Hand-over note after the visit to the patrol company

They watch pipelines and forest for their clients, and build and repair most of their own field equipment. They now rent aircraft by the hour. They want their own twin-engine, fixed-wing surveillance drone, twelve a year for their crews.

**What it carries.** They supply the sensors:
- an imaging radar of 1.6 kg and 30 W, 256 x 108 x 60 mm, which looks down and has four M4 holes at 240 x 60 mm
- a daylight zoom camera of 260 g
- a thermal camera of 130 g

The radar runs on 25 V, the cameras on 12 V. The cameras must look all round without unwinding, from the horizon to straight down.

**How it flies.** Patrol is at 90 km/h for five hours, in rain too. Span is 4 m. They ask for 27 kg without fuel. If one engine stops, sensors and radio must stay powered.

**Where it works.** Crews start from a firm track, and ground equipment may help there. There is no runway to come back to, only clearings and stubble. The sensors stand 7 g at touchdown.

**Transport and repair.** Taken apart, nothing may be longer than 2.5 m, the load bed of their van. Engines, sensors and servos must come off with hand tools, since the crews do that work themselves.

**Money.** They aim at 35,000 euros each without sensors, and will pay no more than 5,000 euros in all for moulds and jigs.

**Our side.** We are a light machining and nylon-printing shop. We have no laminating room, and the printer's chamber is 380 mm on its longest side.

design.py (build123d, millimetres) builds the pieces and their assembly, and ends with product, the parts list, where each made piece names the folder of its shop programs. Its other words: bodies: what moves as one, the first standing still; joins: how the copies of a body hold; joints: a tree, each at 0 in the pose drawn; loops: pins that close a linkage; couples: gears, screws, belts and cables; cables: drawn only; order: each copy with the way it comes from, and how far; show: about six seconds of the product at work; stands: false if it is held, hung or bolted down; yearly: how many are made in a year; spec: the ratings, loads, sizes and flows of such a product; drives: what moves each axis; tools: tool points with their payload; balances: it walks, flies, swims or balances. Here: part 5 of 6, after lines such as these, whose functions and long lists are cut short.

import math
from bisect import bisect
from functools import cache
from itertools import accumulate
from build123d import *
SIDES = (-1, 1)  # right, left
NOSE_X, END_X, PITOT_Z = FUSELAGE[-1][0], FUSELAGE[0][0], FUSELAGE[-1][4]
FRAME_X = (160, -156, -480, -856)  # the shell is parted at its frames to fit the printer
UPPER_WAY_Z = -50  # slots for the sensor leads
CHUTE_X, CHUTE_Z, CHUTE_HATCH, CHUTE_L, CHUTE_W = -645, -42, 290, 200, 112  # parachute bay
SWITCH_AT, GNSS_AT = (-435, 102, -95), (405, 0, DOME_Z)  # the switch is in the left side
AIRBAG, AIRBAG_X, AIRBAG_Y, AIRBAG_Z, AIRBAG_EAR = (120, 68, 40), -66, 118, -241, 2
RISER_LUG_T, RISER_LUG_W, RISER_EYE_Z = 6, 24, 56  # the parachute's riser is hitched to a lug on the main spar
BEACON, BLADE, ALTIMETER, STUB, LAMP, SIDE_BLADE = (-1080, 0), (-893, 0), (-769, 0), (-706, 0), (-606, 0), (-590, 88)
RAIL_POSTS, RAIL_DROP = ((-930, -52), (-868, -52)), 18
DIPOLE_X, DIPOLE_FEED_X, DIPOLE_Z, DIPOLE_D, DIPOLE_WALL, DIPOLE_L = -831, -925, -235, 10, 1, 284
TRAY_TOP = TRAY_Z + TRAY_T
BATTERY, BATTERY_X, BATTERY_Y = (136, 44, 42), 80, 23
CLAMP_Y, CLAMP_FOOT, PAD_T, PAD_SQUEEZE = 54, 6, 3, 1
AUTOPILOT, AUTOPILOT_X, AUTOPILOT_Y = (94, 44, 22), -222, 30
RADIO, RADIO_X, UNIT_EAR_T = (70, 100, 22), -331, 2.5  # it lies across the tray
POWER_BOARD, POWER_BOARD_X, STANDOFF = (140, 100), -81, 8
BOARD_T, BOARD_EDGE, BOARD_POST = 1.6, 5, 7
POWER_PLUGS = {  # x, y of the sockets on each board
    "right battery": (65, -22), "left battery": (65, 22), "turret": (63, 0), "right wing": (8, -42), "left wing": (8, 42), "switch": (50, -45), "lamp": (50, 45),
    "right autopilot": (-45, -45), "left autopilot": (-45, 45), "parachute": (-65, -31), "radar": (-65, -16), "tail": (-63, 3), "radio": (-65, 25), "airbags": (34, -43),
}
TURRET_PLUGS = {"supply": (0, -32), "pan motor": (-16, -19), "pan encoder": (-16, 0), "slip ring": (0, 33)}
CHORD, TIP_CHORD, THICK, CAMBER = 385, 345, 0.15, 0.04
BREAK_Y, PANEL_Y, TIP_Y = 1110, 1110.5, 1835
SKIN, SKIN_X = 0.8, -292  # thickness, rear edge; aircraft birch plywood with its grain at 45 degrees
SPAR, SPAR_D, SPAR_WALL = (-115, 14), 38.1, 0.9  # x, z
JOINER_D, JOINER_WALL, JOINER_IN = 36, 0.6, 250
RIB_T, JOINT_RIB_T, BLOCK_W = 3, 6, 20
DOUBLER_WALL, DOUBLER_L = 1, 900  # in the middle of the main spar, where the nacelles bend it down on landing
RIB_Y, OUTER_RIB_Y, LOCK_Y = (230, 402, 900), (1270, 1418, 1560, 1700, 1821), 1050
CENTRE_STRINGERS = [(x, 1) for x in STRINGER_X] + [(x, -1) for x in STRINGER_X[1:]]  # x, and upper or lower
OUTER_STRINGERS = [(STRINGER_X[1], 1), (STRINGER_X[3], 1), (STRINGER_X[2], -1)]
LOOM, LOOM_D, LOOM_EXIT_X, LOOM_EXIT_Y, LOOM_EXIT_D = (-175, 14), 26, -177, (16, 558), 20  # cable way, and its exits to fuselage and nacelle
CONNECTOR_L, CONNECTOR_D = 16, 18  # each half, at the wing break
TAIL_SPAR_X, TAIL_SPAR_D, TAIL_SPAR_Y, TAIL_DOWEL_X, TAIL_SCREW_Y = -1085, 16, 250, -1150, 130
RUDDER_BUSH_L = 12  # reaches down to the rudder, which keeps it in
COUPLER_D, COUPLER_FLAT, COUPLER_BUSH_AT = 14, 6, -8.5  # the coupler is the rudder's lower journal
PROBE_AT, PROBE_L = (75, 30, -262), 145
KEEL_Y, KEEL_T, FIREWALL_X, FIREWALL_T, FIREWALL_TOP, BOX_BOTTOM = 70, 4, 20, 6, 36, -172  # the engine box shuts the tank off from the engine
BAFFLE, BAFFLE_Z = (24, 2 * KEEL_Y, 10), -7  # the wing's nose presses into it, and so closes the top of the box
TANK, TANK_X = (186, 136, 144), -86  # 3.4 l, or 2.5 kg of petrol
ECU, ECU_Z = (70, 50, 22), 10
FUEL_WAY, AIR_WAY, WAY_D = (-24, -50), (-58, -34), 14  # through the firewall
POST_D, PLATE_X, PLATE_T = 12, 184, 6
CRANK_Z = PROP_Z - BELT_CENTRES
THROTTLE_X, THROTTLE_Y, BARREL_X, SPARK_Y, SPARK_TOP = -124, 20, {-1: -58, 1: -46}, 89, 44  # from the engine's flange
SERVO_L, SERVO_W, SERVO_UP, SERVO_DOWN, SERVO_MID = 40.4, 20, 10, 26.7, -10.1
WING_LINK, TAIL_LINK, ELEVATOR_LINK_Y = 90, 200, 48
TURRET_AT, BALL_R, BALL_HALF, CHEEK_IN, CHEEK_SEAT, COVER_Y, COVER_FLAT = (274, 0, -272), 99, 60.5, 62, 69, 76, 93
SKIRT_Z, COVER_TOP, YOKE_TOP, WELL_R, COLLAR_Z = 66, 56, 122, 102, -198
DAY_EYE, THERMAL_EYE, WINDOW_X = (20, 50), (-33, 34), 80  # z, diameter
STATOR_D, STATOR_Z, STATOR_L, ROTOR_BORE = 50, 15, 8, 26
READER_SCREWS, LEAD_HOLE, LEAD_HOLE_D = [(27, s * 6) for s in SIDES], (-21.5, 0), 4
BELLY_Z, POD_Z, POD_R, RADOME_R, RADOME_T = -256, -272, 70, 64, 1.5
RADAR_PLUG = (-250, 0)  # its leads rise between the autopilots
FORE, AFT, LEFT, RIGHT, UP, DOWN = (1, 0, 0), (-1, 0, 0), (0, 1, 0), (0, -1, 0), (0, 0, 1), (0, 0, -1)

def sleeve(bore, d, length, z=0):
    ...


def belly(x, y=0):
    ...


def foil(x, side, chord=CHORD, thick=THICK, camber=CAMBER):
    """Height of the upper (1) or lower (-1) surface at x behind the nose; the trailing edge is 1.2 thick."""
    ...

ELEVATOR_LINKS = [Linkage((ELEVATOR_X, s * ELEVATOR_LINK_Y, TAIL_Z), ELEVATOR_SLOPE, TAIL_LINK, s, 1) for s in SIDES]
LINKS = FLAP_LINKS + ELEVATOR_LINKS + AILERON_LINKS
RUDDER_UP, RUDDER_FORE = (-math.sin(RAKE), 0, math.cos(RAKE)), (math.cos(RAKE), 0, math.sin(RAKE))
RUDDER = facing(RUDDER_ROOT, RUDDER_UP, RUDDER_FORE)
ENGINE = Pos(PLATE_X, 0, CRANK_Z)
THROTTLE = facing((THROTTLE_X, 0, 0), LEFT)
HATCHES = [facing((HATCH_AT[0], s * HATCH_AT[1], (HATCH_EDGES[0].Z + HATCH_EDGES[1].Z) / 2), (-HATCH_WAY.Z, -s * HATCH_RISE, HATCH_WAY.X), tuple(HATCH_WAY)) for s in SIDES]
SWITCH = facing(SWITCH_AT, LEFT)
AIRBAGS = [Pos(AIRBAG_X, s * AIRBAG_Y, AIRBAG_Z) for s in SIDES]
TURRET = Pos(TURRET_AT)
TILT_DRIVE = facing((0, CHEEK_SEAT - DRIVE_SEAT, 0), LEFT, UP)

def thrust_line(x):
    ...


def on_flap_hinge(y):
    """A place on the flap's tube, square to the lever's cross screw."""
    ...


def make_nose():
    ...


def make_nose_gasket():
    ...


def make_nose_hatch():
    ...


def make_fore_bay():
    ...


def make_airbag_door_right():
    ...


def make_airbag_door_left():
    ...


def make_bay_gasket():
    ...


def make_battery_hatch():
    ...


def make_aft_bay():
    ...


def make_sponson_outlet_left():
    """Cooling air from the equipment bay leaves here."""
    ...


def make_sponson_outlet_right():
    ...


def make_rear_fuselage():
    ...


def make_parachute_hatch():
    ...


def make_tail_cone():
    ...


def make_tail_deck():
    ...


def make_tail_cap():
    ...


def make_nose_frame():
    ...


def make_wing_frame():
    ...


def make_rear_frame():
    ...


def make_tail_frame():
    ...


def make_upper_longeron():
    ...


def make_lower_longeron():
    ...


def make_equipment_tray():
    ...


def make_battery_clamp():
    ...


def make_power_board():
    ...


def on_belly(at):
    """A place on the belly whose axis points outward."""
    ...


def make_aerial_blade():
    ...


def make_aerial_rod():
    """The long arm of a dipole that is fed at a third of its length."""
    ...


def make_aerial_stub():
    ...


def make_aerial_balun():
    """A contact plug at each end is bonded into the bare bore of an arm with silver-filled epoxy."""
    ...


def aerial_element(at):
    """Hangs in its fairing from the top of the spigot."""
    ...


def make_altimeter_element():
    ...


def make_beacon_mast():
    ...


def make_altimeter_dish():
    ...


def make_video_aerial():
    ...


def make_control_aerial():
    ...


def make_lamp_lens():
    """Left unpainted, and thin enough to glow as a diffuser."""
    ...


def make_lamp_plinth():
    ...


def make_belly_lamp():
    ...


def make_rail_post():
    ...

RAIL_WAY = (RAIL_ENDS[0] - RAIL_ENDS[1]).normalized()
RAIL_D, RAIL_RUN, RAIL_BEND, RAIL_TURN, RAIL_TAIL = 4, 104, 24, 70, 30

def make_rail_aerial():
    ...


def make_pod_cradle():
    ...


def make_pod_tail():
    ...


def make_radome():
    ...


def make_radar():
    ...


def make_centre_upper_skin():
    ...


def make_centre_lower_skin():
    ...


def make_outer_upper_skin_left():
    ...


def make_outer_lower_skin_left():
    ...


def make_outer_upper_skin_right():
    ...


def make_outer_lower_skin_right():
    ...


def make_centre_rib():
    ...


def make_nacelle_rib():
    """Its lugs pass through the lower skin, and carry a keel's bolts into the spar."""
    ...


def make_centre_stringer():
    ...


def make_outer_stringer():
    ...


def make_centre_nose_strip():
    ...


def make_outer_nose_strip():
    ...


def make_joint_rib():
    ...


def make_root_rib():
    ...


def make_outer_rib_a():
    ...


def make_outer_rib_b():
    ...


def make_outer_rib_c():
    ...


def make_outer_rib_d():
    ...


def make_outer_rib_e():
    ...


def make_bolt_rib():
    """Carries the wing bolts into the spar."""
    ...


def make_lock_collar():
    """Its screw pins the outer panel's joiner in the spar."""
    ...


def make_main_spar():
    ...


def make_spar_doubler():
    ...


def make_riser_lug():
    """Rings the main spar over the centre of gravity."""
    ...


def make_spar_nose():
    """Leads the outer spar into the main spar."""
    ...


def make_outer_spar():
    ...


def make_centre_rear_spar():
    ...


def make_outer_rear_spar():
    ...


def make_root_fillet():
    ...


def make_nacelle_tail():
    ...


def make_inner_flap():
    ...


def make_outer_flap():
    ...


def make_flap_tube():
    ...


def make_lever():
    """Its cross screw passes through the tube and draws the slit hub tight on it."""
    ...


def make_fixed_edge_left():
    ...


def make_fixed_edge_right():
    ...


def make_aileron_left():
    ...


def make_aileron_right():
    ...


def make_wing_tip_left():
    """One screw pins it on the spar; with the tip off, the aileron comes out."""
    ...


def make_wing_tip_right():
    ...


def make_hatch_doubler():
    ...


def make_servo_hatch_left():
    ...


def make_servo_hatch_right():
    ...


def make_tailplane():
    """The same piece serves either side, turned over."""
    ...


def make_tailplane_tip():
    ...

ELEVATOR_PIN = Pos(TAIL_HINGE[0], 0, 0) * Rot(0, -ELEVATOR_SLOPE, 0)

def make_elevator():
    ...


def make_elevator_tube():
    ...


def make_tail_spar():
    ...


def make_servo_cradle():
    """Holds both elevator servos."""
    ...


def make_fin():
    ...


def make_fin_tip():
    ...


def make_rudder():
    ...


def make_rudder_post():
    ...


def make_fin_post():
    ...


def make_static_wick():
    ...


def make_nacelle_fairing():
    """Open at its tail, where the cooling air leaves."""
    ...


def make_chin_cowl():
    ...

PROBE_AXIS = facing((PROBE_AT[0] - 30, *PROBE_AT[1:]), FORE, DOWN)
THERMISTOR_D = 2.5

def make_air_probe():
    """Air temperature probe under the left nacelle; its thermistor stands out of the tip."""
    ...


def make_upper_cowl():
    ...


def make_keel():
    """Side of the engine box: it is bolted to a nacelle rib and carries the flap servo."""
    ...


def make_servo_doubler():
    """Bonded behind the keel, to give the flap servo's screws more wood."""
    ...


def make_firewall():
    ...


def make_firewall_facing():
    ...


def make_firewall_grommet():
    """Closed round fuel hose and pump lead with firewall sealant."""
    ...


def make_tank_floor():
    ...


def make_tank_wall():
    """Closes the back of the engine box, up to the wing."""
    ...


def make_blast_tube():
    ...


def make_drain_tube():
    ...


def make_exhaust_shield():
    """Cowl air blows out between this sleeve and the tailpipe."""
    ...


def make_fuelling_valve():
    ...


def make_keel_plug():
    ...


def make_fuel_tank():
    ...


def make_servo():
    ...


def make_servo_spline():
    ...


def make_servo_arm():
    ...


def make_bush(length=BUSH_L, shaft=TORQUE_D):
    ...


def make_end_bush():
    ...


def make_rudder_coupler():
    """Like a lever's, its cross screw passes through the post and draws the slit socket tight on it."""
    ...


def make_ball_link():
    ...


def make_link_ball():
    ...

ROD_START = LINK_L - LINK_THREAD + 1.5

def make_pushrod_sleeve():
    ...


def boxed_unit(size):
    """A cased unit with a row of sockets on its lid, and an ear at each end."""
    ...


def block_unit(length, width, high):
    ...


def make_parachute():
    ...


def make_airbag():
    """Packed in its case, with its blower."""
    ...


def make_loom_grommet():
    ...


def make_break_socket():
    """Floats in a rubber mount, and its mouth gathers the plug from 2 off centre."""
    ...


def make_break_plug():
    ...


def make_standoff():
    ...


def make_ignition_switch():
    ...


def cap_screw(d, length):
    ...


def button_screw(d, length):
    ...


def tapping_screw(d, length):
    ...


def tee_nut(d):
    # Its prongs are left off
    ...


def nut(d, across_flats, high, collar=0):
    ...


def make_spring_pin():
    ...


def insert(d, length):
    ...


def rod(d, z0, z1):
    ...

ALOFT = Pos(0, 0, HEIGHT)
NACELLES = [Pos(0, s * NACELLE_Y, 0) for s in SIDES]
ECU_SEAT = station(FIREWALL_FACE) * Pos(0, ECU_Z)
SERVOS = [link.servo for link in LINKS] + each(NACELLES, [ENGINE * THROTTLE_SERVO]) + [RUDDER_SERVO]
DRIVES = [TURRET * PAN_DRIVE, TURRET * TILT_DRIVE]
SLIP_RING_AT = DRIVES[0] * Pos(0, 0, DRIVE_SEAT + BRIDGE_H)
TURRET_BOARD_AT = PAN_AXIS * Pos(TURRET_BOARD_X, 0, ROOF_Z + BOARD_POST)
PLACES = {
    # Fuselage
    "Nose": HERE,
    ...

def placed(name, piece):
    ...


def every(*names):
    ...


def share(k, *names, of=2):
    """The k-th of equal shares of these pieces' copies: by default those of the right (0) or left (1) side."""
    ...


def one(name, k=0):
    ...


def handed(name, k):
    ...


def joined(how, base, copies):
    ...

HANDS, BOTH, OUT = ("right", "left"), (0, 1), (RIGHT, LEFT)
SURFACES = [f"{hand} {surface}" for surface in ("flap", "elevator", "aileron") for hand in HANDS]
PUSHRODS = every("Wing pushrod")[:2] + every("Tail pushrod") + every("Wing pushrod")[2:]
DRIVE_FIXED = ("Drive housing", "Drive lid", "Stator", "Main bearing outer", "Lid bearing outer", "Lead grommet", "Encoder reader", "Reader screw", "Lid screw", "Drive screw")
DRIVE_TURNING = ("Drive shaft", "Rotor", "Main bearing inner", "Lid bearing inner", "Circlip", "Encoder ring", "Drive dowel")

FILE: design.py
def bodies():
    found = {"airframe": every("Aft bay")}
    for k, hand in enumerate(HANDS):
        found[f"{hand} propeller"] = share(k, "Propeller shaft", "Shaft bearing inner", "Bearing spacer", "Pulley spacer", "Shaft key", "Shaft nut", "Shaft jam nut",
                                           "Propeller pulley", "Spinner backplate", "Propeller", "Propeller washer", "Propeller screw", "Spinner", "Spinner screw")
        found[f"{hand} crank"] = share(k, "Crankshaft", "Pinion pulley", "Pinion nut")
        found[f"{hand} throttle"] = [one("Throttle spindle", k), one("Servo spline", 6 + k)]
        found[f"{hand} flap"] = share(k, "Flap tube", "Inner flap", "Outer flap", "Flap pin") + share(k, "Lever", "Cross screw", of=4)
        found[f"{hand} elevator"] = share(k, "Elevator tube", "Elevator", "Elevator pin") + share(2 + k, "Lever", "Cross screw", of=4)
        found[f"{hand} aileron"] = [handed("Aileron", k), *share(k, "Aileron pin", "Horn insert")]
    for n, surface in enumerate(SURFACES):
        found[surface] += share(2 * n, "Link ball", "Link screw", of=12)
        found[f"{surface} arm"] = [one("Servo spline", n), one("Servo arm", n), one("Arm screw", n), *share(2 * n + 1, "Link ball", "Link screw", of=12)]
        found[f"{surface} rod"] = [PUSHRODS[n], *share(n, "Ball link", "Jam nut", of=6)]
    for k, hand in enumerate(HANDS):
        found[f"{hand} elevator rod"].append(one("Pushrod sleeve", k))
    found["rudder"] = every("Rudder", "Rudder post", "Rudder pin", "Rudder coupler", "Coupler screw") + [one("Servo spline", 8)]
    found["yoke"] = share(0, *DRIVE_TURNING) + share(1, *DRIVE_FIXED) + every(
        "Yoke", "Yoke screw", "Yoke insert", "Slip ring rotor", "Trunnion", "Trunnion screw", "Trunnion bearing inner", "Cheek cover", "Cover screw")
    found["ball"] = share(1, *DRIVE_TURNING) + every(
        "Ball body", "Ball gasket", "Ball vent", "Ball face", "Face screw", "Day window", "Thermal window", "Camera plate", "Plate screw", "Day camera",
        "Thermal camera", "Camera screw", "Trunnion bearing outer", "Flange screw", "Flange insert", "Trim weight", "Trim insert", "Trim screw")
    return found


OUTER_RIBS = ("Root rib", "Outer rib A", "Outer rib B", "Outer rib C", "Outer rib D", "Outer rib E")
NOTCHED_RIBS, FACES = ("Bolt rib", "Centre rib", "Nacelle rib"), {1: "upper", -1: "lower"}


def joins():
    # Glue is epoxy in the airframe, silicone at exhaust shield and firewall facing, retaining compound in the drives, and adhesive foam under receiver and pads
    # Pressed bearing rings get retaining compound too, since a turned seat may come out loose
    # Screws in metal go in with threadlocker
    glue = lambda base, *names: joined("glue", one(base), every(*names))
    press = lambda base, *names: joined("press", one(base), every(*names))
    found = [
        *glue("Nose frame", "Fore bay", "Upper longeron", "Lower longeron"),
        *glue("Wing frame", "Fore bay", "Aft bay", "Upper longeron", "Lower longeron"),
        *glue("Rear frame", "Aft bay", "Rear fuselage", "Upper longeron", "Lower longeron"),
        *glue("Tail frame", "Rear fuselage", "Tail cone", "Upper longeron"),
        *glue("Aft bay", "Fore bay", "Rear fuselage", "Sponson outlet right", "Sponson outlet left"),
        *glue("Rear fuselage", "Tail cone", "Altimeter dish", "Video aerial", "Control aerial", "Lamp plinth", "Rim magnet"),
        *glue("Tail cone", "Aerial blade", "Beacon mast", "Rail post", "Tail spar", "Tail dowel"),
        *glue("Lamp plinth", "Belly lamp", "Lamp lens"), *glue("Aerial blade", "Aerial rod", "Aerial stub"), *glue("Rail aerial", "Rail post"),
        *glue("Altimeter dish", "Altimeter element"), *glue("Video aerial", "Video element"), *glue("Control aerial", "Control element"),
        *glue("Beacon mast", "Beacon element"), *glue("Air probe", "Thermistor"), *glue("Ball body", "Ball vent"), *glue("Aerial balun", "Aerial rod", "Aerial stub"),
        *glue("Fore bay", "Well magnet"), *[[a, b, "magnet"] for a, b in zip(every("Door magnet"), every("Well magnet"))],
        *glue("Nose hatch", "Nose gasket"), *glue("Battery hatch", "Bay gasket"),
        *glue("Nose", "Pitot tube", "Satellite receiver"), *glue("Pod cradle", "Radome", "Pod tail"), *glue("Battery clamp", "Battery pad"),
        *glue("Parachute hatch", "Hatch magnet"), *[[a, b, "magnet"] for a, b in zip(every("Hatch magnet"), every("Rim magnet"))],
        *glue("Main spar", "Spar doubler", "Riser lug", *NOTCHED_RIBS, "Lock collar", "Joint rib"),
        *glue("Centre rear spar", *NOTCHED_RIBS, "Root fillet", "Nacelle tail"), *glue("Centre nose strip", *NOTCHED_RIBS),
        *glue("Centre upper skin", *NOTCHED_RIBS, "Joint rib", "Centre rear spar", "Centre nose strip"),
        *glue("Centre lower skin", *NOTCHED_RIBS, "Joint rib", "Centre rear spar", "Centre nose strip"), *press("Centre lower skin", "Loom grommet"),
        *[join for copy, (_, face) in zip(every("Centre stringer"), CENTRE_STRINGERS) for join in joined("glue", copy, every(*NOTCHED_RIBS, f"Centre {FACES[face]} skin"))],
        *glue("Fin", "Tail deck", "Fin post", "Fin tip"), *glue("Tail deck", "Fin post"), *glue("Fin tip", "Static wick"),
        *glue("Ball face", "Day window", "Thermal window"), *glue("Ball body", "Trunnion bearing outer"),
        *joined("press", one("Fore bay"), every("Nose insert", "Bay insert") + share(0, "Wing insert", "Tray insert") + share(1, "Belly insert")),
        *joined("press", one("Aft bay"), share(1, "Wing insert", "Tray insert") + share(0, "Belly insert")),
        *press("Nose", "Hatch insert"), *press("Yoke", "Yoke insert"), *press("Ball body", "Trim insert", "Flange insert"), *press("Trunnion", "Trunnion bearing inner"),
        *press("Drive shaft", "Slip ring rotor"), *press("Fin tip", "Rudder bush"), *press("Rudder post", "Rudder pin"), *press("Rudder", "Rudder pin"),
        *glue("Tail deck", "Coupler bush"), *press("Equipment tray", "Unit nut"), *press("Turret carrier", "Carrier insert"),
        [one("Rudder coupler"), one("Servo spline", 8), "press"],
    ]
    for k in BOTH:
        side = lambda how, base, *names: joined(how, one(base, k), share(k, *names))
        seats = [one("Root fillet"), one("Nacelle tail", k), one("Nacelle tail", k), one("Joint rib", k), one("Tail cone"), one("Tailplane tip", k)]
        found += [[bush, seat, "press"] for bush, seat in zip(share(k, "Flap bush", "Flap end bush", "Elevator bush"), seats)]
        for base in (one("Outer spar", k), one("Outer rear spar", k), handed("Outer upper skin", k), handed("Outer lower skin", k)):
            found += joined("glue", base, share(k, *OUTER_RIBS))
        for copy, (_, face) in zip(share(k, "Outer stringer"), OUTER_STRINGERS):
            found += joined("glue", copy, [*share(k, *OUTER_RIBS[1:]), handed(f"Outer {FACES[face]} skin", k)])
        for e in BOTH:
            found += joined("press", one("Keel", 2 * k + e), share(k, "Keel nut", "Chin nut")[e::2])
        found += [
            *joined("glue", one("Outer nose strip", k), [*share(k, *OUTER_RIBS[1:]), handed("Outer upper skin", k), handed("Outer lower skin", k)]),
            [one("Tip insert", k), handed("Wing tip", k), "press"], [one("Keel plug", k), one("Keel", 2 * k), "press"],
            [one("Servo doubler", k), one("Keel", k + 1), "glue"],
            *joined("glue", handed("Airbag door", k), share(k, "Door magnet")), *side("glue", "Outer spar", "Spar nose"),
            *joined("glue", one("Outer rear spar", k), [handed(name, k) for name in ("Outer upper skin", "Outer lower skin", "Fixed edge")]),
            *[[pin, part, "press"] for pin, part in zip(share(k, "Flap pin"), share(k, "Inner flap", "Outer flap"))],
            *side("glue", "Tail pushrod", "Pushrod sleeve"), *side("press", "Nacelle tail", "Fairing insert"), *side("press", "Firewall", "Firewall grommet", "Controller nut"),
            [one("Hatch doubler", k), handed("Outer lower skin", k), "glue"],
            *joined("glue", handed("Aileron", k), share(k, "Aileron pin")), [one("Horn insert", k), handed("Aileron", k), "press"],
            *side("glue", "Root rib", "Wing dowel", "Break plug"), *side("glue", "Socket mount", "Joint rib", "Break socket"),
            *side("press", "Lock collar", "Lock insert"), *side("press", "Flap tube", "Flap pin"),
            *side("press", "Elevator pin", "Elevator tube", "Elevator"), *side("glue", "Tailplane", "Tailplane tip"),
            *side("glue", "Firewall", "Keel", "Tank floor", "Firewall facing", "Blast tube", "Baffle strip"), *side("glue", "Tank floor", "Keel", "Drain tube"),
            *side("glue", "Tank wall", "Keel", "Tank floor"), *side("glue", "Chin cowl", "Exhaust shield"), *side("press", "Chin cowl", "Cowl insert"),
            *side("press", "Bearing housing", "Shaft bearing outer"), [one("Throttle spindle", k), one("Servo spline", 6 + k), "press"],
            *side("glue", "Drive housing", "Stator"), *side("glue", "Drive shaft", "Rotor", "Encoder ring"),
            *side("press", "Drive housing", "Main bearing outer"), *side("press", "Drive lid", "Lid bearing outer", "Lead grommet"),
            *side("press", "Drive shaft", "Main bearing inner", "Drive dowel"), *side("snap", "Drive shaft", "Circlip"),
        ]
    return found + [[one("Air probe"), one("Chin cowl", 1), "glue"]]


# ---------------------------------------------------------------- joints and drives

def aloft(point):
    return [round(v, 4) for v in Vector(point) + ALOFT.position]


def hinge(name, on, place, way=None, span=None, moves=None):
    axis = [round(v, 6) for v in way or Plane(place).z_dir]
    return {"name": name, "type": "hinge", "on": on, "moves": moves or name, "at": aloft(place.position), "axis": axis} | ({"range": span} if span else {})


TRAVEL = {"flap": [0, 35], "elevator": [-25, 25], "aileron": [-20, 15]}  # trailing edge down is positive


def joints():
    found = []
    for hand, nacelle in zip(HANDS, NACELLES):
        found += [hinge(f"{hand} propeller", "airframe", nacelle * thrust_line(PLATE_X), FORE), hinge(f"{hand} crank", "airframe", nacelle * ENGINE, FORE),
                  hinge(f"{hand} throttle", "airframe", nacelle * ENGINE * THROTTLE, span=[0, 75])]
    for surface, link in zip(SURFACES, LINKS):
        found += [hinge(surface, "airframe", link.hinge, RIGHT, TRAVEL[surface.split()[1]]), hinge(f"{surface} arm", "airframe", link.arm, RIGHT),
                  hinge(f"{surface} rod", f"{surface} arm", link.eyes[1], RIGHT)]
    return found + [hinge("rudder", "airframe", RUDDER, span=[-25, 25]), hinge("pan", "airframe", DRIVES[0], moves="yoke"),
                    hinge("tilt", "yoke", TURRET, LEFT, [-20, 90], "ball")]


def drives():
    servo = lambda joint, n, speed=300: {"joint": joint, "by": [one("Servo", n), one("Servo spline", n)], "rated": 1.1, "peak": 3.2, "speed": speed}
    return [
        *[{"joint": f"{hand} propeller", "by": share(k, "Engine", "Crankshaft"), "rated": 8.1, "peak": 8.8, "speed": 13500} for k, hand in enumerate(HANDS)],
        *[servo(f"{hand} throttle", 6 + k) for k, hand in enumerate(HANDS)],
        *[servo(surface, n, 30 if n < 2 else 300) for n, surface in enumerate(SURFACES)], servo("rudder", 8),
        *[{"joint": joint, "by": share(k, "Stator", "Rotor"), "rated": 0.25, "peak": 0.4, "speed": 120} for k, joint in enumerate(("pan", "tilt"))],
    ]


# ---------------------------------------------------------------- order of assembly

def put(copies, way=None, travel=40):
    copies = [copies] if isinstance(copies, str) else copies
    return {"put": copies} | ({"from": [round(v, 6) for v in way], "travel": travel} if way else {})


def led(copies, *moves):
    """Goes in along several straight moves, given from its place outward."""
    return put(copies) | {"path": [[round(v, 4) for v in move] for move in moves]}


def group(name, *steps):
    return {"group": name, "steps": list(steps)}


def back(way):
    return tuple(-v for v in way)


def aerial_steps(fairing, element, way=DOWN):
    return [group(fairing.lower(), put(every(fairing)), put(every(element), back(way), 80)), put("@" + fairing.lower(), way)]


def fuselage_steps():
    return [
        put(every("Aft bay")), put(every("Wing frame"), FORE), put(every("Fore bay"), FORE), put(every("Nose insert"), FORE),
        put(every("Wing insert", "Bay insert"), UP), put(every("Tray insert"), UP, 240), *[put(every(name), DOWN) for name in ("Belly insert", "Radar", "Radar screw")],
        group("pod", put(every("Pod cradle")), put(every("Radome"), UP, 100), put(every("Pod tail"), AFT)), put("@pod", DOWN, 100),
        put(every("Pod screw"), DOWN, 110), led(every("Ignition switch"), (0, -80, 0), (-80, 0, 0)), put(every("Switch nut"), LEFT),
        put(every("Airbag", "Well magnet"), DOWN, 60), put(every("Airbag screw"), DOWN),
        *[group(f"airbag door {k + 1}", put(handed("Airbag door", k)), put(share(k, "Door magnet"), UP)) for k in BOTH], *[put(f"@airbag door {k + 1}", DOWN) for k in BOTH],
        put(every("Nose frame"), FORE), put(every("Rear frame"), AFT), led(every("Rear fuselage"), (-3.5, 0, 0), (-40, 0, 20)), put(every("Tail frame"), AFT),
        put(every("Upper longeron", "Lower longeron"), FORE, 1040), put(every("Tail cone"), AFT),
        led(every("Sponson outlet right"), (-20, 0, 0), (0, -80, 0)), led(every("Sponson outlet left"), (-20, 0, 0), (0, 80, 0)),
        group("rail", put(every("Rail aerial")), put(one("Rail post", 0), back(RAIL_WAY), 100), put(one("Rail post", 1), back(RAIL_WAY))), put("@rail", DOWN),
        put(every("Aerial blade", "Lamp plinth"), DOWN), *aerial_steps("Beacon mast", "Beacon element"), *aerial_steps("Video aerial", "Video element"),
        *aerial_steps("Control aerial", "Control element"), *aerial_steps("Altimeter dish", "Altimeter element", tuple(Plane(on_belly(ALTIMETER)).z_dir)),
        group("dipole", put(every("Aerial balun")), put(every("Aerial stub"), FORE), put(every("Aerial rod"), AFT)), put("@dipole", AFT, 160),
        put(every("Belly lamp"), DOWN), put(every("Lamp lens"), DOWN, 60),
        put(every("Rim magnet", "Parachute"), UP, 120), put(every("Parachute screw"), UP),
        group("parachute hatch", put(every("Parachute hatch")), put(every("Hatch magnet"), DOWN)), put("@parachute hatch", UP),
        group("tray", put(every("Equipment tray")), put(every("Standoff"), UP), put(every("Standoff screw", "Unit nut"), DOWN),
              put(every("Power board"), UP), put(every("Board screw"), UP)),
        led("@tray", (0, 0, 2), (620, 0, 0)), put(every("Battery"), FORE, 170), group("clamp", put(every("Battery clamp")), put(every("Battery pad"), DOWN, 60)),
        led("@clamp", (0, 0, 20), (170, 0, 0)), put(every("Tray screw", "Clamp screw"), UP, 240),
        led(every("Radio"), (0, 0, 6), (80, 0, 0), (0, 0, 220)),
        *[led(one("Autopilot", k), (0, 0, 26), (-30, -s * AUTOPILOT_Y, 0), (0, 0, 200)) for k, s in enumerate(SIDES)], put(every("Unit screw"), UP, 240),
        put(every("Bay gasket"), UP, 60), put(every("Battery hatch"), UP, 60), put(every("Bay screw"), UP),
        put(every("Nose"), FORE), put(every("Nose screw"), FORE, 380), put(every("Hatch insert", "Satellite receiver"), UP), put(every("Pitot tube"), FORE, 50),
    ]


def pushrod_steps(n, way):
    """Joins the pushrod of surface n aside, and lays it against arm and lever."""
    along = tuple(Plane(LINKS[n].hinge).x_dir)
    end = lambda e: share(2 * n + e, "Ball link", "Link ball", of=12)
    stiffener = [put(one("Pushrod sleeve", n - 2), along, TAIL_LINK)] if "elevator" in SURFACES[n] else []
    return [group(f"pushrod {n + 1}", put(PUSHRODS[n]), *stiffener, put(one("Jam nut", n), back(along)), put(end(0), back(along)), put(end(1), along)),
            put(f"@pushrod {n + 1}", way, 20)]


def servo_steps(n, way):
    return [put(one("Servo", n), way, 32), put(share(n, "Servo screw", of=7), way, 20), put(one("Servo arm", n), way, 15), put(one("Arm screw", n), way, 15)]


def tail_steps():
    along = tuple(Plane(ELEVATOR_LINKS[0].hinge).x_dir)
    controls = [put(every("Servo cradle"))]
    for k, out in enumerate(OUT):
        controls += [*servo_steps(2 + k, out), *pushrod_steps(2 + k, out), put(one("Lever", 2 + k), DOWN), put(share(2 + k, "Link screw", of=6), out)]
    steps = [group("elevator controls", *controls), put("@elevator controls", UP, 90), put(every("Cradle screw"), UP, 90), put(every("Tail spar"), LEFT, 520)]
    for k, out in enumerate(OUT):
        root, tip = share(k, "Elevator bush")
        steps += [
            put([root, one("Tail dowel", k)], out), put(one("Tailplane", k), out, 320), put(one("Tail screw", k), UP),
            put(one("Elevator tube", k), out, 470), put(one("Elevator", k), out, 400), put(one("Cross screw", 2 + k), back(along), 70),
            put(one("Elevator pin", k), tuple(Plane(ELEVATOR_PIN).z_dir)),
            group(f"tail tip {k + 1}", put(one("Tailplane tip", k)), put(tip, back(out))), put(f"@tail tip {k + 1}", out),
        ]
    below = back(RUDDER_UP)
    return steps + [
        put(every("Tail cap"), AFT, 80),
        group("fin tip", put(every("Fin tip")), put(every("Rudder bush"), below), put(every("Static wick"), AFT)),
        group("fin", put(every("Tail deck")), put(every("Coupler bush"), RUDDER_UP), put(every("Fin"), RUDDER_UP), put(every("Fin post"), below, 320), put("@fin tip", UP),
              put(every("Rudder"), AFT, 160), put(every("Rudder post"), below, 400), put(every("Rudder coupler"), below), put(every("Rudder pin", "Coupler screw"), RIGHT),
              put(one("Servo", 8), below), put(share(6, "Servo screw", of=7), below)),
        put("@fin", UP, 80), put(every("Deck screw"), UP, 20),
    ]


def stringer_steps(name, first, stringers):
    """Each is laid into its notches, square to the skin."""
    return [put(one(name, first + n), tuple(Plane(PLACES[name][first + n]).y_dir * side), 60) for n, (_, side) in enumerate(stringers)]


def engine_box_steps(k):
    mine = lambda *names: share(k, *names)
    astride = lambda name: [put(share(2 * k + e, name, of=4), way) for e, way in enumerate((AFT, FORE))]
    keels = [f"keel {2 * k + e + 1}" for e in BOTH]
    return [
        group(f"firewall {k + 1}", put(mine("Firewall")), put(mine("Firewall facing"), FORE), put(mine("Controller nut"), AFT), *astride("Isolator"),
              put(mine("Isolator sleeve"), FORE), *astride("Isolator washer"), put(mine("Isolator screw"), AFT, 50), put(mine("Engine post", "Firewall grommet", "Blast tube"), FORE)),
        *[group(keels[e], put(one("Keel", 2 * k + e)), put(mine("Keel nut", "Chin nut")[e::2], back(OUT[e]))) for e in BOTH],
        group(f"engine box {k + 1}", put(mine("Tank floor")), put(mine("Drain tube"), DOWN), *[put("@" + keels[e], OUT[e]) for e in BOTH], put(mine("Keel plug"), RIGHT),
              put(mine("Tank wall"), AFT, 100), put(f"@firewall {k + 1}", FORE), put(mine("Fuel tank"), UP, 220), put(mine("Tank screw"), DOWN),
              led(mine("Baffle strip"), (-20, 0, 0), (0, 0, 60)), put(mine("Servo doubler"), back(OUT[k])), *servo_steps(k, OUT[k])),
        put(f"@engine box {k + 1}", DOWN, 100), *[put(mine(name)[e::2], OUT[e]) for name in ("Keel washer", "Keel bolt") for e in BOTH],
        put(mine("Engine controller"), FORE, 170), put(mine("Controller screw"), FORE, 170),
    ]


def centre_wing_steps():
    steps = [put(every("Main spar")), put(every("Spar doubler", "Riser lug"), LEFT, BREAK_Y + DOUBLER_L)]
    for k, out in enumerate(OUT):
        ribs = share(k, "Bolt rib", "Centre rib")
        steps += [put(copy, out, BREAK_Y) for copy in ribs[:-1] + share(k, "Nacelle rib") + ribs[-1:] + share(k, "Lock collar", "Joint rib")]
    steps += [put(every("Lock insert"), DOWN), put(every("Centre rear spar"), AFT, 100), put(every("Root fillet", "Nacelle tail"), AFT, 100),
              *stringer_steps("Centre stringer", 0, CENTRE_STRINGERS), put(every("Centre nose strip"), FORE),
              put(every("Centre lower skin", "Fairing insert"), DOWN, 60), put(every("Loom grommet"), DOWN), put(every("Centre upper skin"), UP, 80)]
    for k, out in enumerate(OUT):
        bushes = share(k, "Flap bush", "Flap end bush")
        steps += [
            put([bushes[0], *bushes[2:], one("Socket mount", k)], out, 20), put(one("Break socket", k), out, 20), put(bushes[1], back(out), 20),
            led(one("Lever", k), (-3, 0, 0), (0, 0, -50)), put(share(k, "Inner flap", "Outer flap"), AFT, 160), put(one("Flap tube", k), out, 980),
            put(one("Cross screw", k), back(Plane(LINKS[k].hinge).x_dir), 60), put(share(k, "Flap pin"), back(Plane(on_flap_hinge(0)).z_dir)),
            *engine_box_steps(k), *pushrod_steps(k, DOWN), put(share(k, "Link screw", of=6), out, 20),
            led(one("Nacelle fairing", k), (-18, 0, 0), (-2, 0, -20), (-100, 0, -200)), put(share(k, "Fairing screw"), DOWN, 60), put(one("Fuelling valve", k), LEFT, 90),
        ]
    return [group("centre wing", *steps), put("@centre wing", UP, 300), put(every("Wing washer"), UP), put(every("Wing bolt"), UP, 80)]


def outer_wing_steps(k):
    out, square = OUT[k], back(Plane(HATCHES[k]).z_dir)
    return [
        group(f"aileron {k + 1}", put(handed("Aileron", k)), put(one("Horn insert", k), out), put(one("Aileron pin", 2 * k), back(out)), put(one("Aileron pin", 2 * k + 1), out)),
        group(f"servo hatch {k + 1}", put(handed("Servo hatch", k)), *servo_steps(4 + k, out)[:2], led(one("Servo arm", 4 + k), Vector(out) * 5, (0, 0, 50)),
              put(one("Arm screw", 4 + k), out)),
        group(f"outer wing {k + 1}", put(one("Outer spar", k)),
              *[put(copy, out, 800) for copy in share(k, *OUTER_RIBS)],
              put(share(k, "Wing dowel", "Break plug", "Spar nose"), back(out)), put(one("Outer rear spar", k), AFT, 100), put(handed("Fixed edge", k), AFT, 100),
              *stringer_steps("Outer stringer", k * len(OUTER_STRINGERS), OUTER_STRINGERS), put(one("Outer nose strip", k), FORE),
              group(f"lower skin {k + 1}", put(handed("Outer lower skin", k)), put(one("Hatch doubler", k), UP)), put(f"@lower skin {k + 1}", DOWN),
              put(handed("Outer upper skin", k), UP, 60),
              led(f"@aileron {k + 1}", Vector(out) * 13, (-150, 0, 0)), put(handed("Wing tip", k), out, 70), put(one("Tip insert", k), UP), put(one("Tip screw", k), UP),
              put(f"@servo hatch {k + 1}", square, 50), put(share(k, "Servo hatch screw"), square),
              *pushrod_steps(4 + k, DOWN), put(share(4 + k, "Link screw", of=6), out, 20)),
        put(f"@outer wing {k + 1}", out, JOINER_IN + 20), put(one("Lock screw", k), UP, 70),
    ]


def power_unit_steps(k):
    mine = lambda *names: share(k, *names)
    bearing = lambda e: share(2 * k + e, "Shaft bearing outer", "Shaft bearing inner", of=4)
    lugs = lambda name, e: mine(name)[e::2]
    return [
        group(f"propeller shaft {k + 1}", put(mine("Propeller shaft")), put(mine("Shaft key"), tuple(Plane(PLACES["Shaft key"][k]).z_dir)),
              put(mine("Propeller pulley"), AFT, 130), put(mine("Pulley spacer"), AFT, 90)),
        group(f"power unit {k + 1}", put(mine("Bearing housing")), put(bearing(0), AFT), put(mine("Bearing spacer"), FORE, 70), put(bearing(1), FORE),
              put(mine("Engine plate"), FORE), put(mine("Housing screw"), AFT, 70), put(f"@propeller shaft {k + 1}", FORE, 100), put(mine("Shaft nut"), AFT),
              put(mine("Shaft jam nut"), AFT), put(mine("Engine", "Crankshaft", "Throttle spindle"), AFT, 130),
              *[put(mine(name), FORE, 70) for name in ("Engine washer", "Engine screw", "Pinion pulley", "Pinion nut")],
              put(mine("Belt")) | {"in_place": "wound"},  # endless: looped round the pinion and slid on to the large pulley
              put(one("Servo", 6 + k), LEFT), put(mine("Throttle screw"), LEFT)),
        put(f"@power unit {k + 1}", FORE, 160), put(mine("Post screw"), FORE, 60),
        group(f"chin {k + 1}", put(mine("Chin cowl")), *[put(lugs("Cowl insert", e), OUT[e]) for e in BOTH], put(mine("Exhaust shield"), DOWN),
              *[put(every("Air probe"), DOWN), put(every("Thermistor"), FORE)][:2 * k]),
        put(f"@chin {k + 1}", DOWN, 150), *[put(lugs("Chin screw", e), OUT[e], 80) for e in BOTH],
        led(mine("Upper cowl"), (135, 0, 0), (0, 0, 300)), *[put(lugs("Cowl screw", e), OUT[e]) for e in BOTH],
        *[put(mine(name), FORE, 70) for name in ("Spinner backplate", "Propeller", "Propeller washer", "Propeller screw", "Spinner")], put(mine("Spinner screw"), FORE, 90),
    ]


def drive_steps(k):
    mine, top = lambda *names: share(k, *names), (UP, LEFT)[k]
    return [
        put(mine("Drive housing")), put(mine("Stator"), top), put(mine("Main bearing outer", "Main bearing inner"), back(top)),
        put(mine("Drive shaft"), back(top), 60), put(mine("Drive dowel"), back(top)), put(mine("Rotor"), top), put(mine("Drive lid"), top),
        put(mine("Lid bearing outer", "Lid bearing inner"), top), *[put(mine(name), top) for name in ("Lid screw", "Lead grommet", "Circlip", "Encoder ring", "Encoder reader", "Reader screw")],
    ]


def turret_steps():
    """The turret is built on the bench, and goes up into its well in one piece."""
    bench = [
        put(every("Turret carrier")), put(every("Carrier insert"), DOWN), put(every("Damper"), UP), put(share(0, "Damper nut"), DOWN),
        group("pan drive", *drive_steps(0), put(every("Turret plate"), DOWN, 50), put(share(0, "Drive screw"), UP), put(every("Slip ring bridge"), UP),
              put(every("Bridge screw"), DOWN), put(every("Slip ring body", "Slip ring rotor"), UP), put(every("Slip ring screw"), UP)),
        put("@pan drive", UP, 70), put(share(1, "Damper nut"), UP),
        group("yoke", put(every("Yoke")), *[put(share(k, "Yoke insert"), OUT[k]) for k in BOTH]), put("@yoke", DOWN), put(every("Yoke screw"), DOWN, 220),
        group("cameras", put(every("Camera plate")), put(every("Day camera", "Thermal camera"), FORE), put(every("Camera screw"), AFT)),
        group("ball", put(every("Ball body")), put(every("Trunnion bearing outer", "Trunnion bearing inner"), RIGHT), put(every("Flange insert"), LEFT), put(every("Ball vent"), DOWN),
              *[put(every(name), FORE, 150) for name in ("Trim insert", "Trim weight", "Trim screw")], put("@cameras", FORE, 130),
              *[put(every(name), FORE, 130) for name in ("Plate screw", "Ball gasket", "Ball face")], put(every("Face screw", "Day window", "Thermal window"), FORE, 70)),
        put("@ball", DOWN, 200), group("tilt drive", *drive_steps(1)), put("@tilt drive", LEFT, 70), put(share(1, "Drive screw"), LEFT),
        put(every("Flange screw"), LEFT, 70), put(every("Trunnion"), RIGHT), put(every("Trunnion screw"), RIGHT),
        *[put(share(k, name), OUT[k]) for name in ("Cheek cover", "Cover screw") for k in BOTH],
    ]
    return [group("turret", *bench), put("@turret", DOWN, 170), put(every("Carrier screw", "Turret board"), UP, 180), put(every("Turret board screw"), UP, 180),
            *[put(every(name), UP, 70) for name in ("Nose gasket", "Nose hatch", "Hatch screw")]]


def with_splines(steps):
    """A servo's spline comes in with its case."""
    for step in steps:
        with_splines(step.get("steps", []))
        if step.get("put", [""])[0].startswith("Servo-"):
            step["put"].append(step["put"][0].replace("Servo", "Servo spline"))
    return steps


def order():
    sides = [step for k in BOTH for step in power_unit_steps(k) + outer_wing_steps(k)]
    return with_splines(fuselage_steps() + tail_steps() + turret_steps() + centre_wing_steps() + sides)


# ---------------------------------------------------------------- wiring

BEND = 3.5  # radius of a cable's bends, in diameters
POWER_BOARD_TOP = Pos(POWER_BOARD_X, 0, TRAY_TOP + STANDOFF + BOARD_T)


def spot(place, x, y, z=0):
    return (place * Pos(x, y, z)).position


def lead(d, *corners, base=Location(), body="airframe", ends_on=None, finish="black rubber"):
    """A cable along straight runs with round corners; its last bend may ride on another body."""
    points = [spot(base, *corner) for corner in corners]
    ways = [(b - a).normalized() for a, b in zip(points, points[1:])]
    marks = [(points[0], ways[0])]
    for corner, a, b in zip(points[1:], ways, ways[1:]):
        reach = BEND * d * math.tan(math.radians(a.get_angle(b)) / 2)
        marks += [(corner - a * reach, a), (corner + b * reach, b)]
    marks.append((points[-1], ways[-1]))
    carriers = [body] * (len(marks) - 3) + [ends_on or body] * 3
    return {"d": d, "finish": finish, "through": [[on, aloft(p), [round(v, 4) for v in way]] for on, (p, way) in zip(carriers, marks)]}


def rising(point, z):
    """A socket that faces up, and the corner above it."""
    x, y, _ = point
    return point, (x, y, z)


def power_plug(name, z, dx=0, dy=0):
    x, y = POWER_PLUGS[name]
    return rising(spot(POWER_BOARD_TOP, x + dx, y + dy), z)


def turret_plug(name, z):
    return rising(spot(TURRET_BOARD_AT, *TURRET_PLUGS[name], BOARD_T), z)


def unit_socket(place, size, k, along=0):
    return spot(place, (k - 1.5) * size[0] / 5, along, size[2] - 3)


def servo_lead(n, clear):
    """The corner in front of a servo's lead, and the end of its case."""
    return [spot(SERVOS[n], SERVO_MID - SERVO_L / 2 - x, 0, 6 - SERVO_DOWN) for x in (clear, 0)]


def feeder_end(at, z, depth=4):
    return rising((*at, belly(*at) - depth), z)[::-1]

def fuselage_cables():
    autopilot = lambda side, k, z: rising(unit_socket(PLACES["Autopilot"][side], AUTOPILOT, k), z)[::-1]
    radio = lambda k, along, z: rising(unit_socket(PLACES["Radio"][0], RADIO, k, along), z)
    radar = lambda dx, z: rising((RADAR_PLUG[0] + dx, RADAR_PLUG[1], BELLY_Z + 12), z)[::-1]
    aft = lambda y: [(FRAME_X[2], y, -132), (CHUTE_X - 120, y, -132), (FRAME_X[3], y, -80)]  # under the parachute
    found = []
    for k, (s, hand) in enumerate(zip(SIDES, HANDS)):
        found += [lead(5, *power_plug(f"{hand} battery", -162), (BATTERY_X - BATTERY[0] / 2, s * BATTERY_Y, -162), finish="red rubber"),
                  lead(4, *power_plug(f"{hand} autopilot", -158), *autopilot(k, 3, -158)),
                  lead(3, *power_plug("tail", -132, dy=3 * s), *aft(4 * s), *servo_lead(2 + k, 40)),
                  lead(3, *power_plug("airbags", -155 + 2 * k, dy=1.5 * s), *rising(spot(AIRBAGS[k], 20, 4 * s, AIRBAG[2]), -155 + 2 * k)[::-1]),
                  lead(3, Vector(GNSS_AT) + (-18, 4 * s, 6), (370, 4 * s, 6), (370, 24 * s, UPPER_WAY_Z), *autopilot(k, 1, UPPER_WAY_Z))]
    return found + [
        lead(3, *power_plug("tail", -126), *aft(12), (-930, 60, -64), (TAIL_SPAR_X - 14, 60, -64), *servo_lead(8, 30)),
        lead(3, *autopilot(0, 0, -160)[::-1], *autopilot(1, 0, -160)),
        lead(3, *power_plug("parachute", -105), (CHUTE_X + CHUTE_L / 2, -32, -105)),
        lead(4, (CHUTE_X + 90, 0, CHUTE_Z + 8), (CHUTE_X + 133, 0, -2), *[(x, 0, foil(x, 1) + 4) for x in (-CHORD, SKIN_X, -220, -160)], (SPAR[0] - RISER_LUG_W / 2, 0, RISER_EYE_Z),
             finish="#9b9da2 plastic"),  # aramid riser, taped down; its loop through the lug's eye is left undrawn
        lead(3, *power_plug("switch", SWITCH_AT[2]), spot(SWITCH, 0, 0, -60), spot(SWITCH, 0, 0, -14)),
        lead(2.5, *power_plug("lamp", -150), (FRAME_X[1], 62, -150), (FRAME_X[2], 40, -160), *feeder_end(LAMP, -160, 6)),
        lead(5, *power_plug("radio", -142), *radio(3, -20, -142)[::-1]),
        lead(5, *power_plug("radar", -142), *radar(3, -142)),
        lead(4, *radio(1, -20, -146), *radar(-3, -146), finish="blue rubber"),  # Ethernet
        lead(5, *power_plug("turret", -120), (FRAME_X[0], -70, -108), (320, -70, -104), *turret_plug("supply", -104)[::-1]),
        lead(4, (NOSE_X - 39, 0, PITOT_Z), (440, 0, PITOT_Z), (390, 54, -60), (FRAME_X[0], 30, UPPER_WAY_Z), *autopilot(1, 2, UPPER_WAY_Z), finish="clear"),
        lead(2.5, *radio(1, 20, -146), spot(on_belly(ALTIMETER), 0, 0, -26), spot(on_belly(ALTIMETER), 0, 0, -6)),
        lead(2.5, *radio(2, 20, -150), *feeder_end(STUB, -150, -9)),
        lead(2.5, *radio(3, 20, -152), *feeder_end(SIDE_BLADE, -170, -9)),
        lead(2.5, *radio(0, 0, -132), *aft(-20)[1:], (-930, -60, -64), (BEACON[0], -60, -66), (BEACON[0], -3, belly(*BEACON) + 7.5)),
        lead(2.5, *radio(0, 20, -137), (CHUTE_X - 120, -30, -135), (FRAME_X[3] + 10, -30, -80), *feeder_end(RAIL_POSTS[1], -80, RAIL_DROP - RAIL_D / 2)),
        lead(2.5, *radio(1, 0, -132), *aft(-12)[1:], *feeder_end(BLADE, -80, 0), (DIPOLE_FEED_X + 1.3, 0, DIPOLE_Z + DIPOLE_D / 2)),
    ]


def wing_cables(k):
    s, z, plug = SIDES[k], LOOM[1], f"{HANDS[k]} wing"
    x, (root_y, y) = LOOM_EXIT_X, (s * at for at in LOOM_EXIT_Y)
    root = lambda lane, high: [*power_plug(plug, -118 + 2 * lane, 3 * lane), (x, root_y + 5 * s * lane, -118 + 2 * lane), (x, root_y + 5 * s * lane, high)]
    controller = unit_socket(PLACES["Engine controller"][k], ECU, 1)
    return [
        lead(6, *root(0, z), (x, y, z), (x, y, -85), (FIREWALL_X, y, -85), (80, y, ECU_Z), (80, controller.Y, ECU_Z), controller),  # outside the engine box
        lead(3, *root(1, z - 6), (x, y - 5 * s, z - 6), (x, y - 5 * s, -36), *servo_lead(k, 26)),
        lead(3, *root(-1, z + 6), (LOOM[0], s * RIB_Y[-1], z + 4), (LOOM[0], s * (BREAK_Y - CONNECTOR_L), z)),
        lead(3, (LOOM[0], s * (PANEL_Y + CONNECTOR_L), z), *servo_lead(4 + k, 12)),
    ]


def nacelle_cables(k):
    socket = lambda n, along=0: unit_socket(ECU_SEAT, ECU, n, along)
    ahead = lambda n, along, x: (socket(n, along), (x, socket(n).Y, ECU_Z + along))
    tank, (y, z), base = TANK_X + TANK[0] / 2, FUEL_WAY, NACELLES[k]
    found = [lead(4, *ahead(n, 9, 100), *rising(spot(ENGINE, BARREL_X[s], s * SPARK_Y, SPARK_TOP), -4)[::-1], base=base) for n, s in zip((0, 3), SIDES)]
    return found + [
        lead(5, *ahead(2, -6, 88), (88, 7, CRANK_Z + 32), base=base, finish="red rubber"),
        lead(3, *ahead(3, -6, 74), *[spot(base.inverse(), *p) for p in servo_lead(6 + k, 36)], base=base),
        lead(2.5, *ahead(0, -9, 66), (66, y, z + 3), (tank, y, z + 3), base=base),
        lead(5, (tank + 8, y, z - 1.5), (69, y, z - 1.5), (69, -8.5, CRANK_Z + 10), base=base, finish="yellow rubber"),  # fuel hose in a fire sleeve, to the intake
        *[lead(1.6, spot(PROBE_AXIS, 0, 0, PROBE_L - 21), *rising(PROBE_AT, -205), (37, 20, -170), (37, 20, ECU_Z - ECU[1] / 2), base=base)][:k],
    ]


def turret_cables():
    pan, rotor, tunnel = DRIVES[0], SLIP_RING_AT.position.Z - TURRET_AT[2] - 16, YOKE_TOP - 13
    to_cheek = lambda x, s: [(x, -2 * s, rotor), (x, -2 * s, tunnel), (x, 44 * s, tunnel)]
    inside = {"base": TURRET, "body": "yoke"}
    return [
        lead(2.5, *turret_plug("pan motor", -101), *[spot(pan, *p) for p in ((20, -24, 44), (-23, -24, 44), (*LEAD_HOLE, 44), (*LEAD_HOLE, STATOR_Z + STATOR_L + 4))]),
        lead(2.5, *turret_plug("pan encoder", -102), spot(pan, 24, 0, 43)),
        lead(5, *turret_plug("slip ring", -42), *rising(spot(SLIP_RING_AT, 0, 0, 28), -42)[::-1]),
        lead(2.5, *to_cheek(2.5, 1), (24, 84, 85), (24, 86, LEAD_HOLE[0]), spot(TILT_DRIVE, *LEAD_HOLE, 43), spot(TILT_DRIVE, *LEAD_HOLE, STATOR_Z + STATOR_L + 4), **inside),
        lead(2.5, *to_cheek(-2.5, 1), (0, 85, 85), spot(TILT_DRIVE, 24, 0, 42), **inside),
        lead(3.5, *to_cheek(0, -1), (0, -86, 85), (0, -86, 0), (0, -39, 0), (30, -39, 30), (30, -25, 30), ends_on="ball", **inside),  # twists in the trunnion
        lead(2.5, (-14, -25, 10), (-14, -35, 10), (-14, -35, THERMAL_EYE[0]), (-14, -18, THERMAL_EYE[0]), base=TURRET, body="ball"),
    ]


def cables():
    # Plugs, ties and the loops that let wing, deck, radar and ball be lifted off are left undrawn
    return fuselage_cables() + turret_cables() + [cable for k in BOTH for cable in wing_cables(k) + nacelle_cables(k)]


def show():
    poses = (  # throttle, flaps, elevators, ailerons, rudder, pan, tilt
        (40, 35, 10, (0, 0), 0, -50, 20),
        (75, 15, -25, (0, 0), 0, -100, 45),
        (75, 0, -5, (-20, 15), 25, 0, 90),
        (60, 0, 15, (15, -20), -25, 120, 35),
        (50, 0, 0, (0, 0), 0, 0, 0),
    )
    moves = []
    for beat, (throttle, flaps, elevator, ailerons, rudder, pan, tilt) in enumerate(poses):
        move = {"rudder": rudder, "pan": pan, "tilt": tilt}
        for hand, aileron in zip(HANDS, ailerons):
            move |= {f"{hand} propeller": 720 * (beat + 1), f"{hand} throttle": throttle, f"{hand} flap": flaps, f"{hand} elevator": elevator, f"{hand} aileron": aileron}
        moves.append({"move": move, "seconds": 1.4, "steady": True})
    return moves


if __name__ == "__main__":
    assembly = Compound(children=[
        *placed("Nose", make_nose()),  # Nose
        *placed("Nose hatch", make_nose_hatch()),  # Nose hatch
        *placed("Nose gasket", make_nose_gasket()),  # Nose gasket
        *placed("Fore bay", make_fore_bay()),  # Fore bay
        *placed("Battery hatch", make_battery_hatch()),  # Battery hatch
        *placed("Bay gasket", make_bay_gasket()),  # Bay gasket
        *placed("Aft bay", make_aft_bay()),  # Aft bay
        *placed("Rear fuselage", make_rear_fuselage()),  # Rear fuselage
        *placed("Parachute hatch", make_parachute_hatch()),  # Parachute hatch
        *placed("Tail cone", make_tail_cone()),  # Tail cone
        *placed("Tail deck", make_tail_deck()),  # Tail deck
        *placed("Tail cap", make_tail_cap()),  # Tail cap
        *placed("Sponson outlet right", make_sponson_outlet_right()),  # Sponson outlet right
        *placed("Sponson outlet left", make_sponson_outlet_left()),  # Sponson outlet left
        *placed("Nose frame", make_nose_frame()),  # Nose frame
        *placed("Wing frame", make_wing_frame()),  # Wing frame
        *placed("Rear frame", make_rear_frame()),  # Rear frame
        *placed("Tail frame", make_tail_frame()),  # Tail frame
        *placed("Upper longeron", make_upper_longeron()),  # Upper longeron
        *placed("Lower longeron", make_lower_longeron()),  # Lower longeron
        *placed("Nose insert", insert(4, 8)),  # Nose insert
        *placed("Nose screw", cap_screw(4, 20)),  # Nose screw
        *placed("Hatch insert", insert(4, 8)),  # Hatch insert
        *placed("Hatch screw", button_screw(4, 12)),  # Hatch screw
        *placed("Bay insert", insert(4, 8)),  # Bay insert
        *placed("Bay screw", button_screw(4, 12)),  # Bay screw
        *placed("Deck screw", tapping_screw(3.5, 16)),  # Deck screw
        *placed("Parachute", make_parachute()),  # Parachute
        *placed("Parachute screw", tapping_screw(3.5, 13)),  # Parachute screw
        *placed("Rim magnet", rod(10, 0, 3)),  # Rim magnet
        *placed("Hatch magnet", rod(10, 0, 3)),  # Hatch magnet
        *placed("Airbag", make_airbag()),  # Airbag
        *placed("Airbag screw", tapping_screw(3.5, 13)),  # Airbag screw
        *placed("Airbag door right", make_airbag_door_right()),  # Airbag door right
        *placed("Airbag door left", make_airbag_door_left()),  # Airbag door left
        *placed("Well magnet", rod(6, 0, 3)),  # Well magnet
        *placed("Door magnet", rod(6, 0, 3)),  # Door magnet
        *placed("Equipment tray", make_equipment_tray()),  # Equipment tray
        *placed("Tray insert", insert(4, 8)),  # Tray insert
        *placed("Tray screw", button_screw(4, 10)),  # Tray screw
        *placed("Battery", block_unit(*BATTERY)),  # Battery
        *placed("Battery clamp", make_battery_clamp()),  # Battery clamp
        *placed("Battery pad", block_unit(20, 40, PAD_T)),  # Battery pad
        *placed("Clamp screw", cap_screw(4, 16)),  # Clamp screw
        *placed("Power board", make_power_board()),  # Power board
        *placed("Standoff", make_standoff()),  # Standoff
        *placed("Standoff screw", button_screw(3, 8)),  # Standoff screw
        *placed("Board screw", button_screw(3, 5)),  # Board screw
        *placed("Autopilot", boxed_unit(AUTOPILOT)),  # Autopilot
        *placed("Radio", boxed_unit(RADIO)),  # Radio
        *placed("Unit screw", button_screw(3, 8)),  # Unit screw
        *placed("Unit nut", tee_nut(3)),  # Unit nut
        *placed("Satellite receiver", block_unit(36, 36, 11)),  # Satellite receiver
        *placed("Pitot tube", sleeve(2, 6, 40, -39)),  # Pitot tube
        *placed("Ignition switch", make_ignition_switch()),  # Ignition switch
        *placed("Switch nut", nut(6, 10, 3.2)),  # Switch nut
        *placed("Aerial blade", make_aerial_blade()),  # Aerial blade
        *placed("Aerial rod", make_aerial_rod()),  # Aerial rod
        *placed("Aerial stub", make_aerial_stub()),  # Aerial stub
        *placed("Aerial balun", make_aerial_balun()),  # Aerial balun
        *placed("Beacon mast", make_beacon_mast()),  # Beacon mast
        *placed("Beacon element", aerial_element(BEACON)),  # Beacon element
        *placed("Altimeter dish", make_altimeter_dish()),  # Altimeter dish
        *placed("Altimeter element", make_altimeter_element()),  # Altimeter element
        *placed("Video aerial", make_video_aerial()),  # Video aerial
        *placed("Video element", aerial_element(STUB)),  # Video element
        *placed("Control aerial", make_control_aerial()),  # Control aerial
        *placed("Control element", aerial_element(SIDE_BLADE)),  # Control element
        *placed("Lamp plinth", make_lamp_plinth()),  # Lamp plinth
        *placed("Belly lamp", make_belly_lamp()),  # Belly lamp
        *placed("Lamp lens", make_lamp_lens()),  # Lamp lens
        *placed("Rail post", make_rail_post()),  # Rail post
        *placed("Rail aerial", make_rail_aerial()),  # Rail aerial
        *placed("Pod cradle", make_pod_cradle()),  # Pod cradle
        *placed("Pod tail", make_pod_tail()),  # Pod tail
        *placed("Radome", make_radome()),  # Radome
        *placed("Radar", make_radar()),  # Radar
        *placed("Belly insert", insert(4, 8)),  # Belly insert
        *placed("Radar screw", cap_screw(4, 12)),  # Radar screw
        *placed("Pod screw", cap_screw(4, 12)),  # Pod screw
        *placed("Main spar", make_main_spar()),  # Main spar
        *placed("Spar doubler", make_spar_doubler()),  # Spar doubler
        *placed("Riser lug", make_riser_lug()),  # Riser lug
        *placed("Bolt rib", make_bolt_rib()),  # Bolt rib
        *placed("Centre rib", make_centre_rib()),  # Centre rib
        *placed("Nacelle rib", make_nacelle_rib()),  # Nacelle rib
        *placed("Lock collar", make_lock_collar()),  # Lock collar
        *placed("Joint rib", make_joint_rib()),  # Joint rib
        *placed("Centre rear spar", make_centre_rear_spar()),  # Centre rear spar
        *placed("Centre stringer", make_centre_stringer()),  # Centre stringer
        *placed("Centre nose strip", make_centre_nose_strip()),  # Centre nose strip
        *placed("Centre upper skin", make_centre_upper_skin()),  # Centre upper skin
        *placed("Centre lower skin", make_centre_lower_skin()),  # Centre lower skin
        *placed("Loom grommet", make_loom_grommet()),  # Loom grommet
        *placed("Root fillet", make_root_fillet()),  # Root fillet
        *placed("Nacelle tail", make_nacelle_tail()),  # Nacelle tail
        *placed("Wing bolt", cap_screw(6, 40)),  # Wing bolt
        *placed("Wing washer", sleeve(6.4, 12, 1.6)),  # Wing washer
        *placed("Wing insert", insert(6, 12)),  # Wing insert
        *placed("Lock insert", insert(5, 6)),  # Lock insert
        *placed("Lock screw", button_screw(5, 50)),  # Lock screw
        *placed("Inner flap", make_inner_flap()),  # Inner flap
        *placed("Outer flap", make_outer_flap()),  # Outer flap
        *placed("Flap tube", make_flap_tube()),  # Flap tube
        *placed("Flap pin", make_spring_pin()),  # Flap pin
        *placed("Flap bush", make_bush()),  # Flap bush
        *placed("Flap end bush", make_end_bush()),  # Flap end bush
        *placed("Outer spar", make_outer_spar()),  # Outer spar
        *placed("Spar nose", make_spar_nose()),  # Spar nose
        *placed("Root rib", make_root_rib()),  # Root rib
        *placed("Outer rib A", make_outer_rib_a()),  # Outer rib A
        *placed("Outer rib B", make_outer_rib_b()),  # Outer rib B
        *placed("Outer rib C", make_outer_rib_c()),  # Outer rib C
        *placed("Outer rib D", make_outer_rib_d()),  # Outer rib D
        *placed("Outer rib E", make_outer_rib_e()),  # Outer rib E
        *placed("Outer rear spar", make_outer_rear_spar()),  # Outer rear spar
        *placed("Outer stringer", make_outer_stringer()),  # Outer stringer
        *placed("Outer nose strip", make_outer_nose_strip()),  # Outer nose strip
        *placed("Outer upper skin right", make_outer_upper_skin_right()),  # Outer upper skin right
        *placed("Outer upper skin left", make_outer_upper_skin_left()),  # Outer upper skin left
        *placed("Outer lower skin right", make_outer_lower_skin_right()),  # Outer lower skin right
        *placed("Outer lower skin left", make_outer_lower_skin_left()),  # Outer lower skin left
        *placed("Fixed edge right", make_fixed_edge_right()),  # Fixed edge right
        *placed("Fixed edge left", make_fixed_edge_left()),  # Fixed edge left
        *placed("Aileron right", make_aileron_right()),  # Aileron right
        *placed("Aileron left", make_aileron_left()),  # Aileron left
        *placed("Wing tip right", make_wing_tip_right()),  # Wing tip right
        *placed("Wing tip left", make_wing_tip_left()),  # Wing tip left
        *placed("Tip insert", insert(3, 4)),  # Tip insert
        *placed("Tip screw", button_screw(3, 8)),  # Tip screw
        *placed("Aileron pin", rod(4, 0, 24)),  # Aileron pin
        *placed("Horn insert", insert(3, 6)),  # Horn insert
        *placed("Wing dowel", rod(8, 0, 20)),  # Wing dowel
        *placed("Break socket", make_break_socket()),  # Break socket
        *placed("Socket mount", sleeve(CONNECTOR_D + 0.05, LOOM_D - 0.05, JOINT_RIB_T)),  # Socket mount
        *placed("Break plug", make_break_plug()),  # Break plug
        *placed("Hatch doubler", make_hatch_doubler()),  # Hatch doubler
        *placed("Servo hatch right", make_servo_hatch_right()),  # Servo hatch right
        *placed("Servo hatch left", make_servo_hatch_left()),  # Servo hatch left
        *placed("Servo hatch screw", tapping_screw(2.9, 9.5)),  # Servo hatch screw
        *placed("Tail spar", make_tail_spar()),  # Tail spar
        *placed("Tailplane", make_tailplane()),  # Tailplane
        *placed("Tailplane tip", make_tailplane_tip()),  # Tailplane tip
        *placed("Tail dowel", rod(6, 0, 30)),  # Tail dowel
        *placed("Tail screw", tapping_screw(2.9, 9.5)),  # Tail screw
        *placed("Elevator", make_elevator()),  # Elevator
        *placed("Elevator tube", make_elevator_tube()),  # Elevator tube
        *placed("Elevator pin", make_spring_pin()),  # Elevator pin
        *placed("Elevator bush", make_bush()),  # Elevator bush
        *placed("Servo cradle", make_servo_cradle()),  # Servo cradle
        *placed("Cradle screw", tapping_screw(3.5, 13)),  # Cradle screw
        *placed("Fin", make_fin()),  # Fin
        *placed("Fin tip", make_fin_tip()),  # Fin tip
        *placed("Fin post", make_fin_post()),  # Fin post
        *placed("Static wick", make_static_wick()),  # Static wick
        *placed("Rudder", make_rudder()),  # Rudder
        *placed("Rudder post", make_rudder_post()),  # Rudder post
        *placed("Rudder pin", make_spring_pin()),  # Rudder pin
        *placed("Rudder bush", make_bush(RUDDER_BUSH_L)),  # Rudder bush
        *placed("Rudder coupler", make_rudder_coupler()),  # Rudder coupler
        *placed("Coupler screw", cap_screw(3, 14)),  # Coupler screw
        *placed("Coupler bush", make_bush(shaft=COUPLER_D)),  # Coupler bush
        *placed("Servo", make_servo()),  # Servo
        *placed("Servo spline", make_servo_spline()),  # Servo spline
        *placed("Servo screw", tapping_screw(2.9, 9.5)),  # Servo screw
        *placed("Throttle screw", cap_screw(3, 8)),  # Throttle screw
        *placed("Servo arm", make_servo_arm()),  # Servo arm
        *placed("Arm screw", button_screw(3, 6)),  # Arm screw
        *placed("Lever", make_lever()),  # Lever
        *placed("Cross screw", cap_screw(3, 16)),  # Cross screw
        *placed("Ball link", make_ball_link()),  # Ball link
        *placed("Link ball", make_link_ball()),  # Link ball
        *placed("Link screw", cap_screw(3, 10)),  # Link screw
        *placed("Wing pushrod", rod(3, 2 * ROD_START - WING_LINK, 0)),  # Wing pushrod
        *placed("Tail pushrod", rod(3, 2 * ROD_START - TAIL_LINK, 0)),  # Tail pushrod
        *placed("Pushrod sleeve", make_pushrod_sleeve()),  # Pushrod sleeve
        *placed("Jam nut", nut(3, 5.5, 2.4)),  # Jam nut
        *placed("Nacelle fairing", make_nacelle_fairing()),  # Nacelle fairing
        *placed("Fairing insert", insert(3, 6)),  # Fairing insert
        *placed("Fairing screw", button_screw(3, 8)),  # Fairing screw
        *placed("Chin cowl", make_chin_cowl()),  # Chin cowl
        *placed("Exhaust shield", make_exhaust_shield()),  # Exhaust shield
        *placed("Upper cowl", make_upper_cowl()),  # Upper cowl
        *placed("Air probe", make_air_probe()),  # Air probe
        *placed("Thermistor", rod(THERMISTOR_D, -21, 4)),  # Thermistor
        *placed("Cowl insert", insert(4, 8)),  # Cowl insert
        *placed("Cowl screw", button_screw(4, 12)),  # Cowl screw
        *placed("Chin screw", button_screw(4, 8)),  # Chin screw
        *placed("Chin nut", tee_nut(4)),  # Chin nut
        *placed("Keel", make_keel()),  # Keel
        *placed("Keel nut", tee_nut(5)),  # Keel nut
        *placed("Keel washer", sleeve(5.3, 10, 1)),  # Keel washer
        *placed("Keel bolt", button_screw(5, 12)),  # Keel bolt
        *placed("Keel plug", make_keel_plug()),  # Keel plug
        *placed("Servo doubler", make_servo_doubler()),  # Servo doubler
        *placed("Firewall", make_firewall()),  # Firewall
        *placed("Firewall facing", make_firewall_facing()),  # Firewall facing
        *placed("Firewall grommet", make_firewall_grommet()),  # Firewall grommet
        *placed("Blast tube", make_blast_tube()),  # Blast tube
        *placed("Tank floor", make_tank_floor()),  # Tank floor
        *placed("Tank wall", make_tank_wall()),  # Tank wall
        *placed("Baffle strip", block_unit(*BAFFLE)),  # Baffle strip
        *placed("Drain tube", make_drain_tube()),  # Drain tube
        *placed("Fuel tank", make_fuel_tank()),  # Fuel tank
        *placed("Tank screw", button_screw(5, 12)),  # Tank screw
        *placed("Fuelling valve", make_fuelling_valve()),  # Fuelling valve
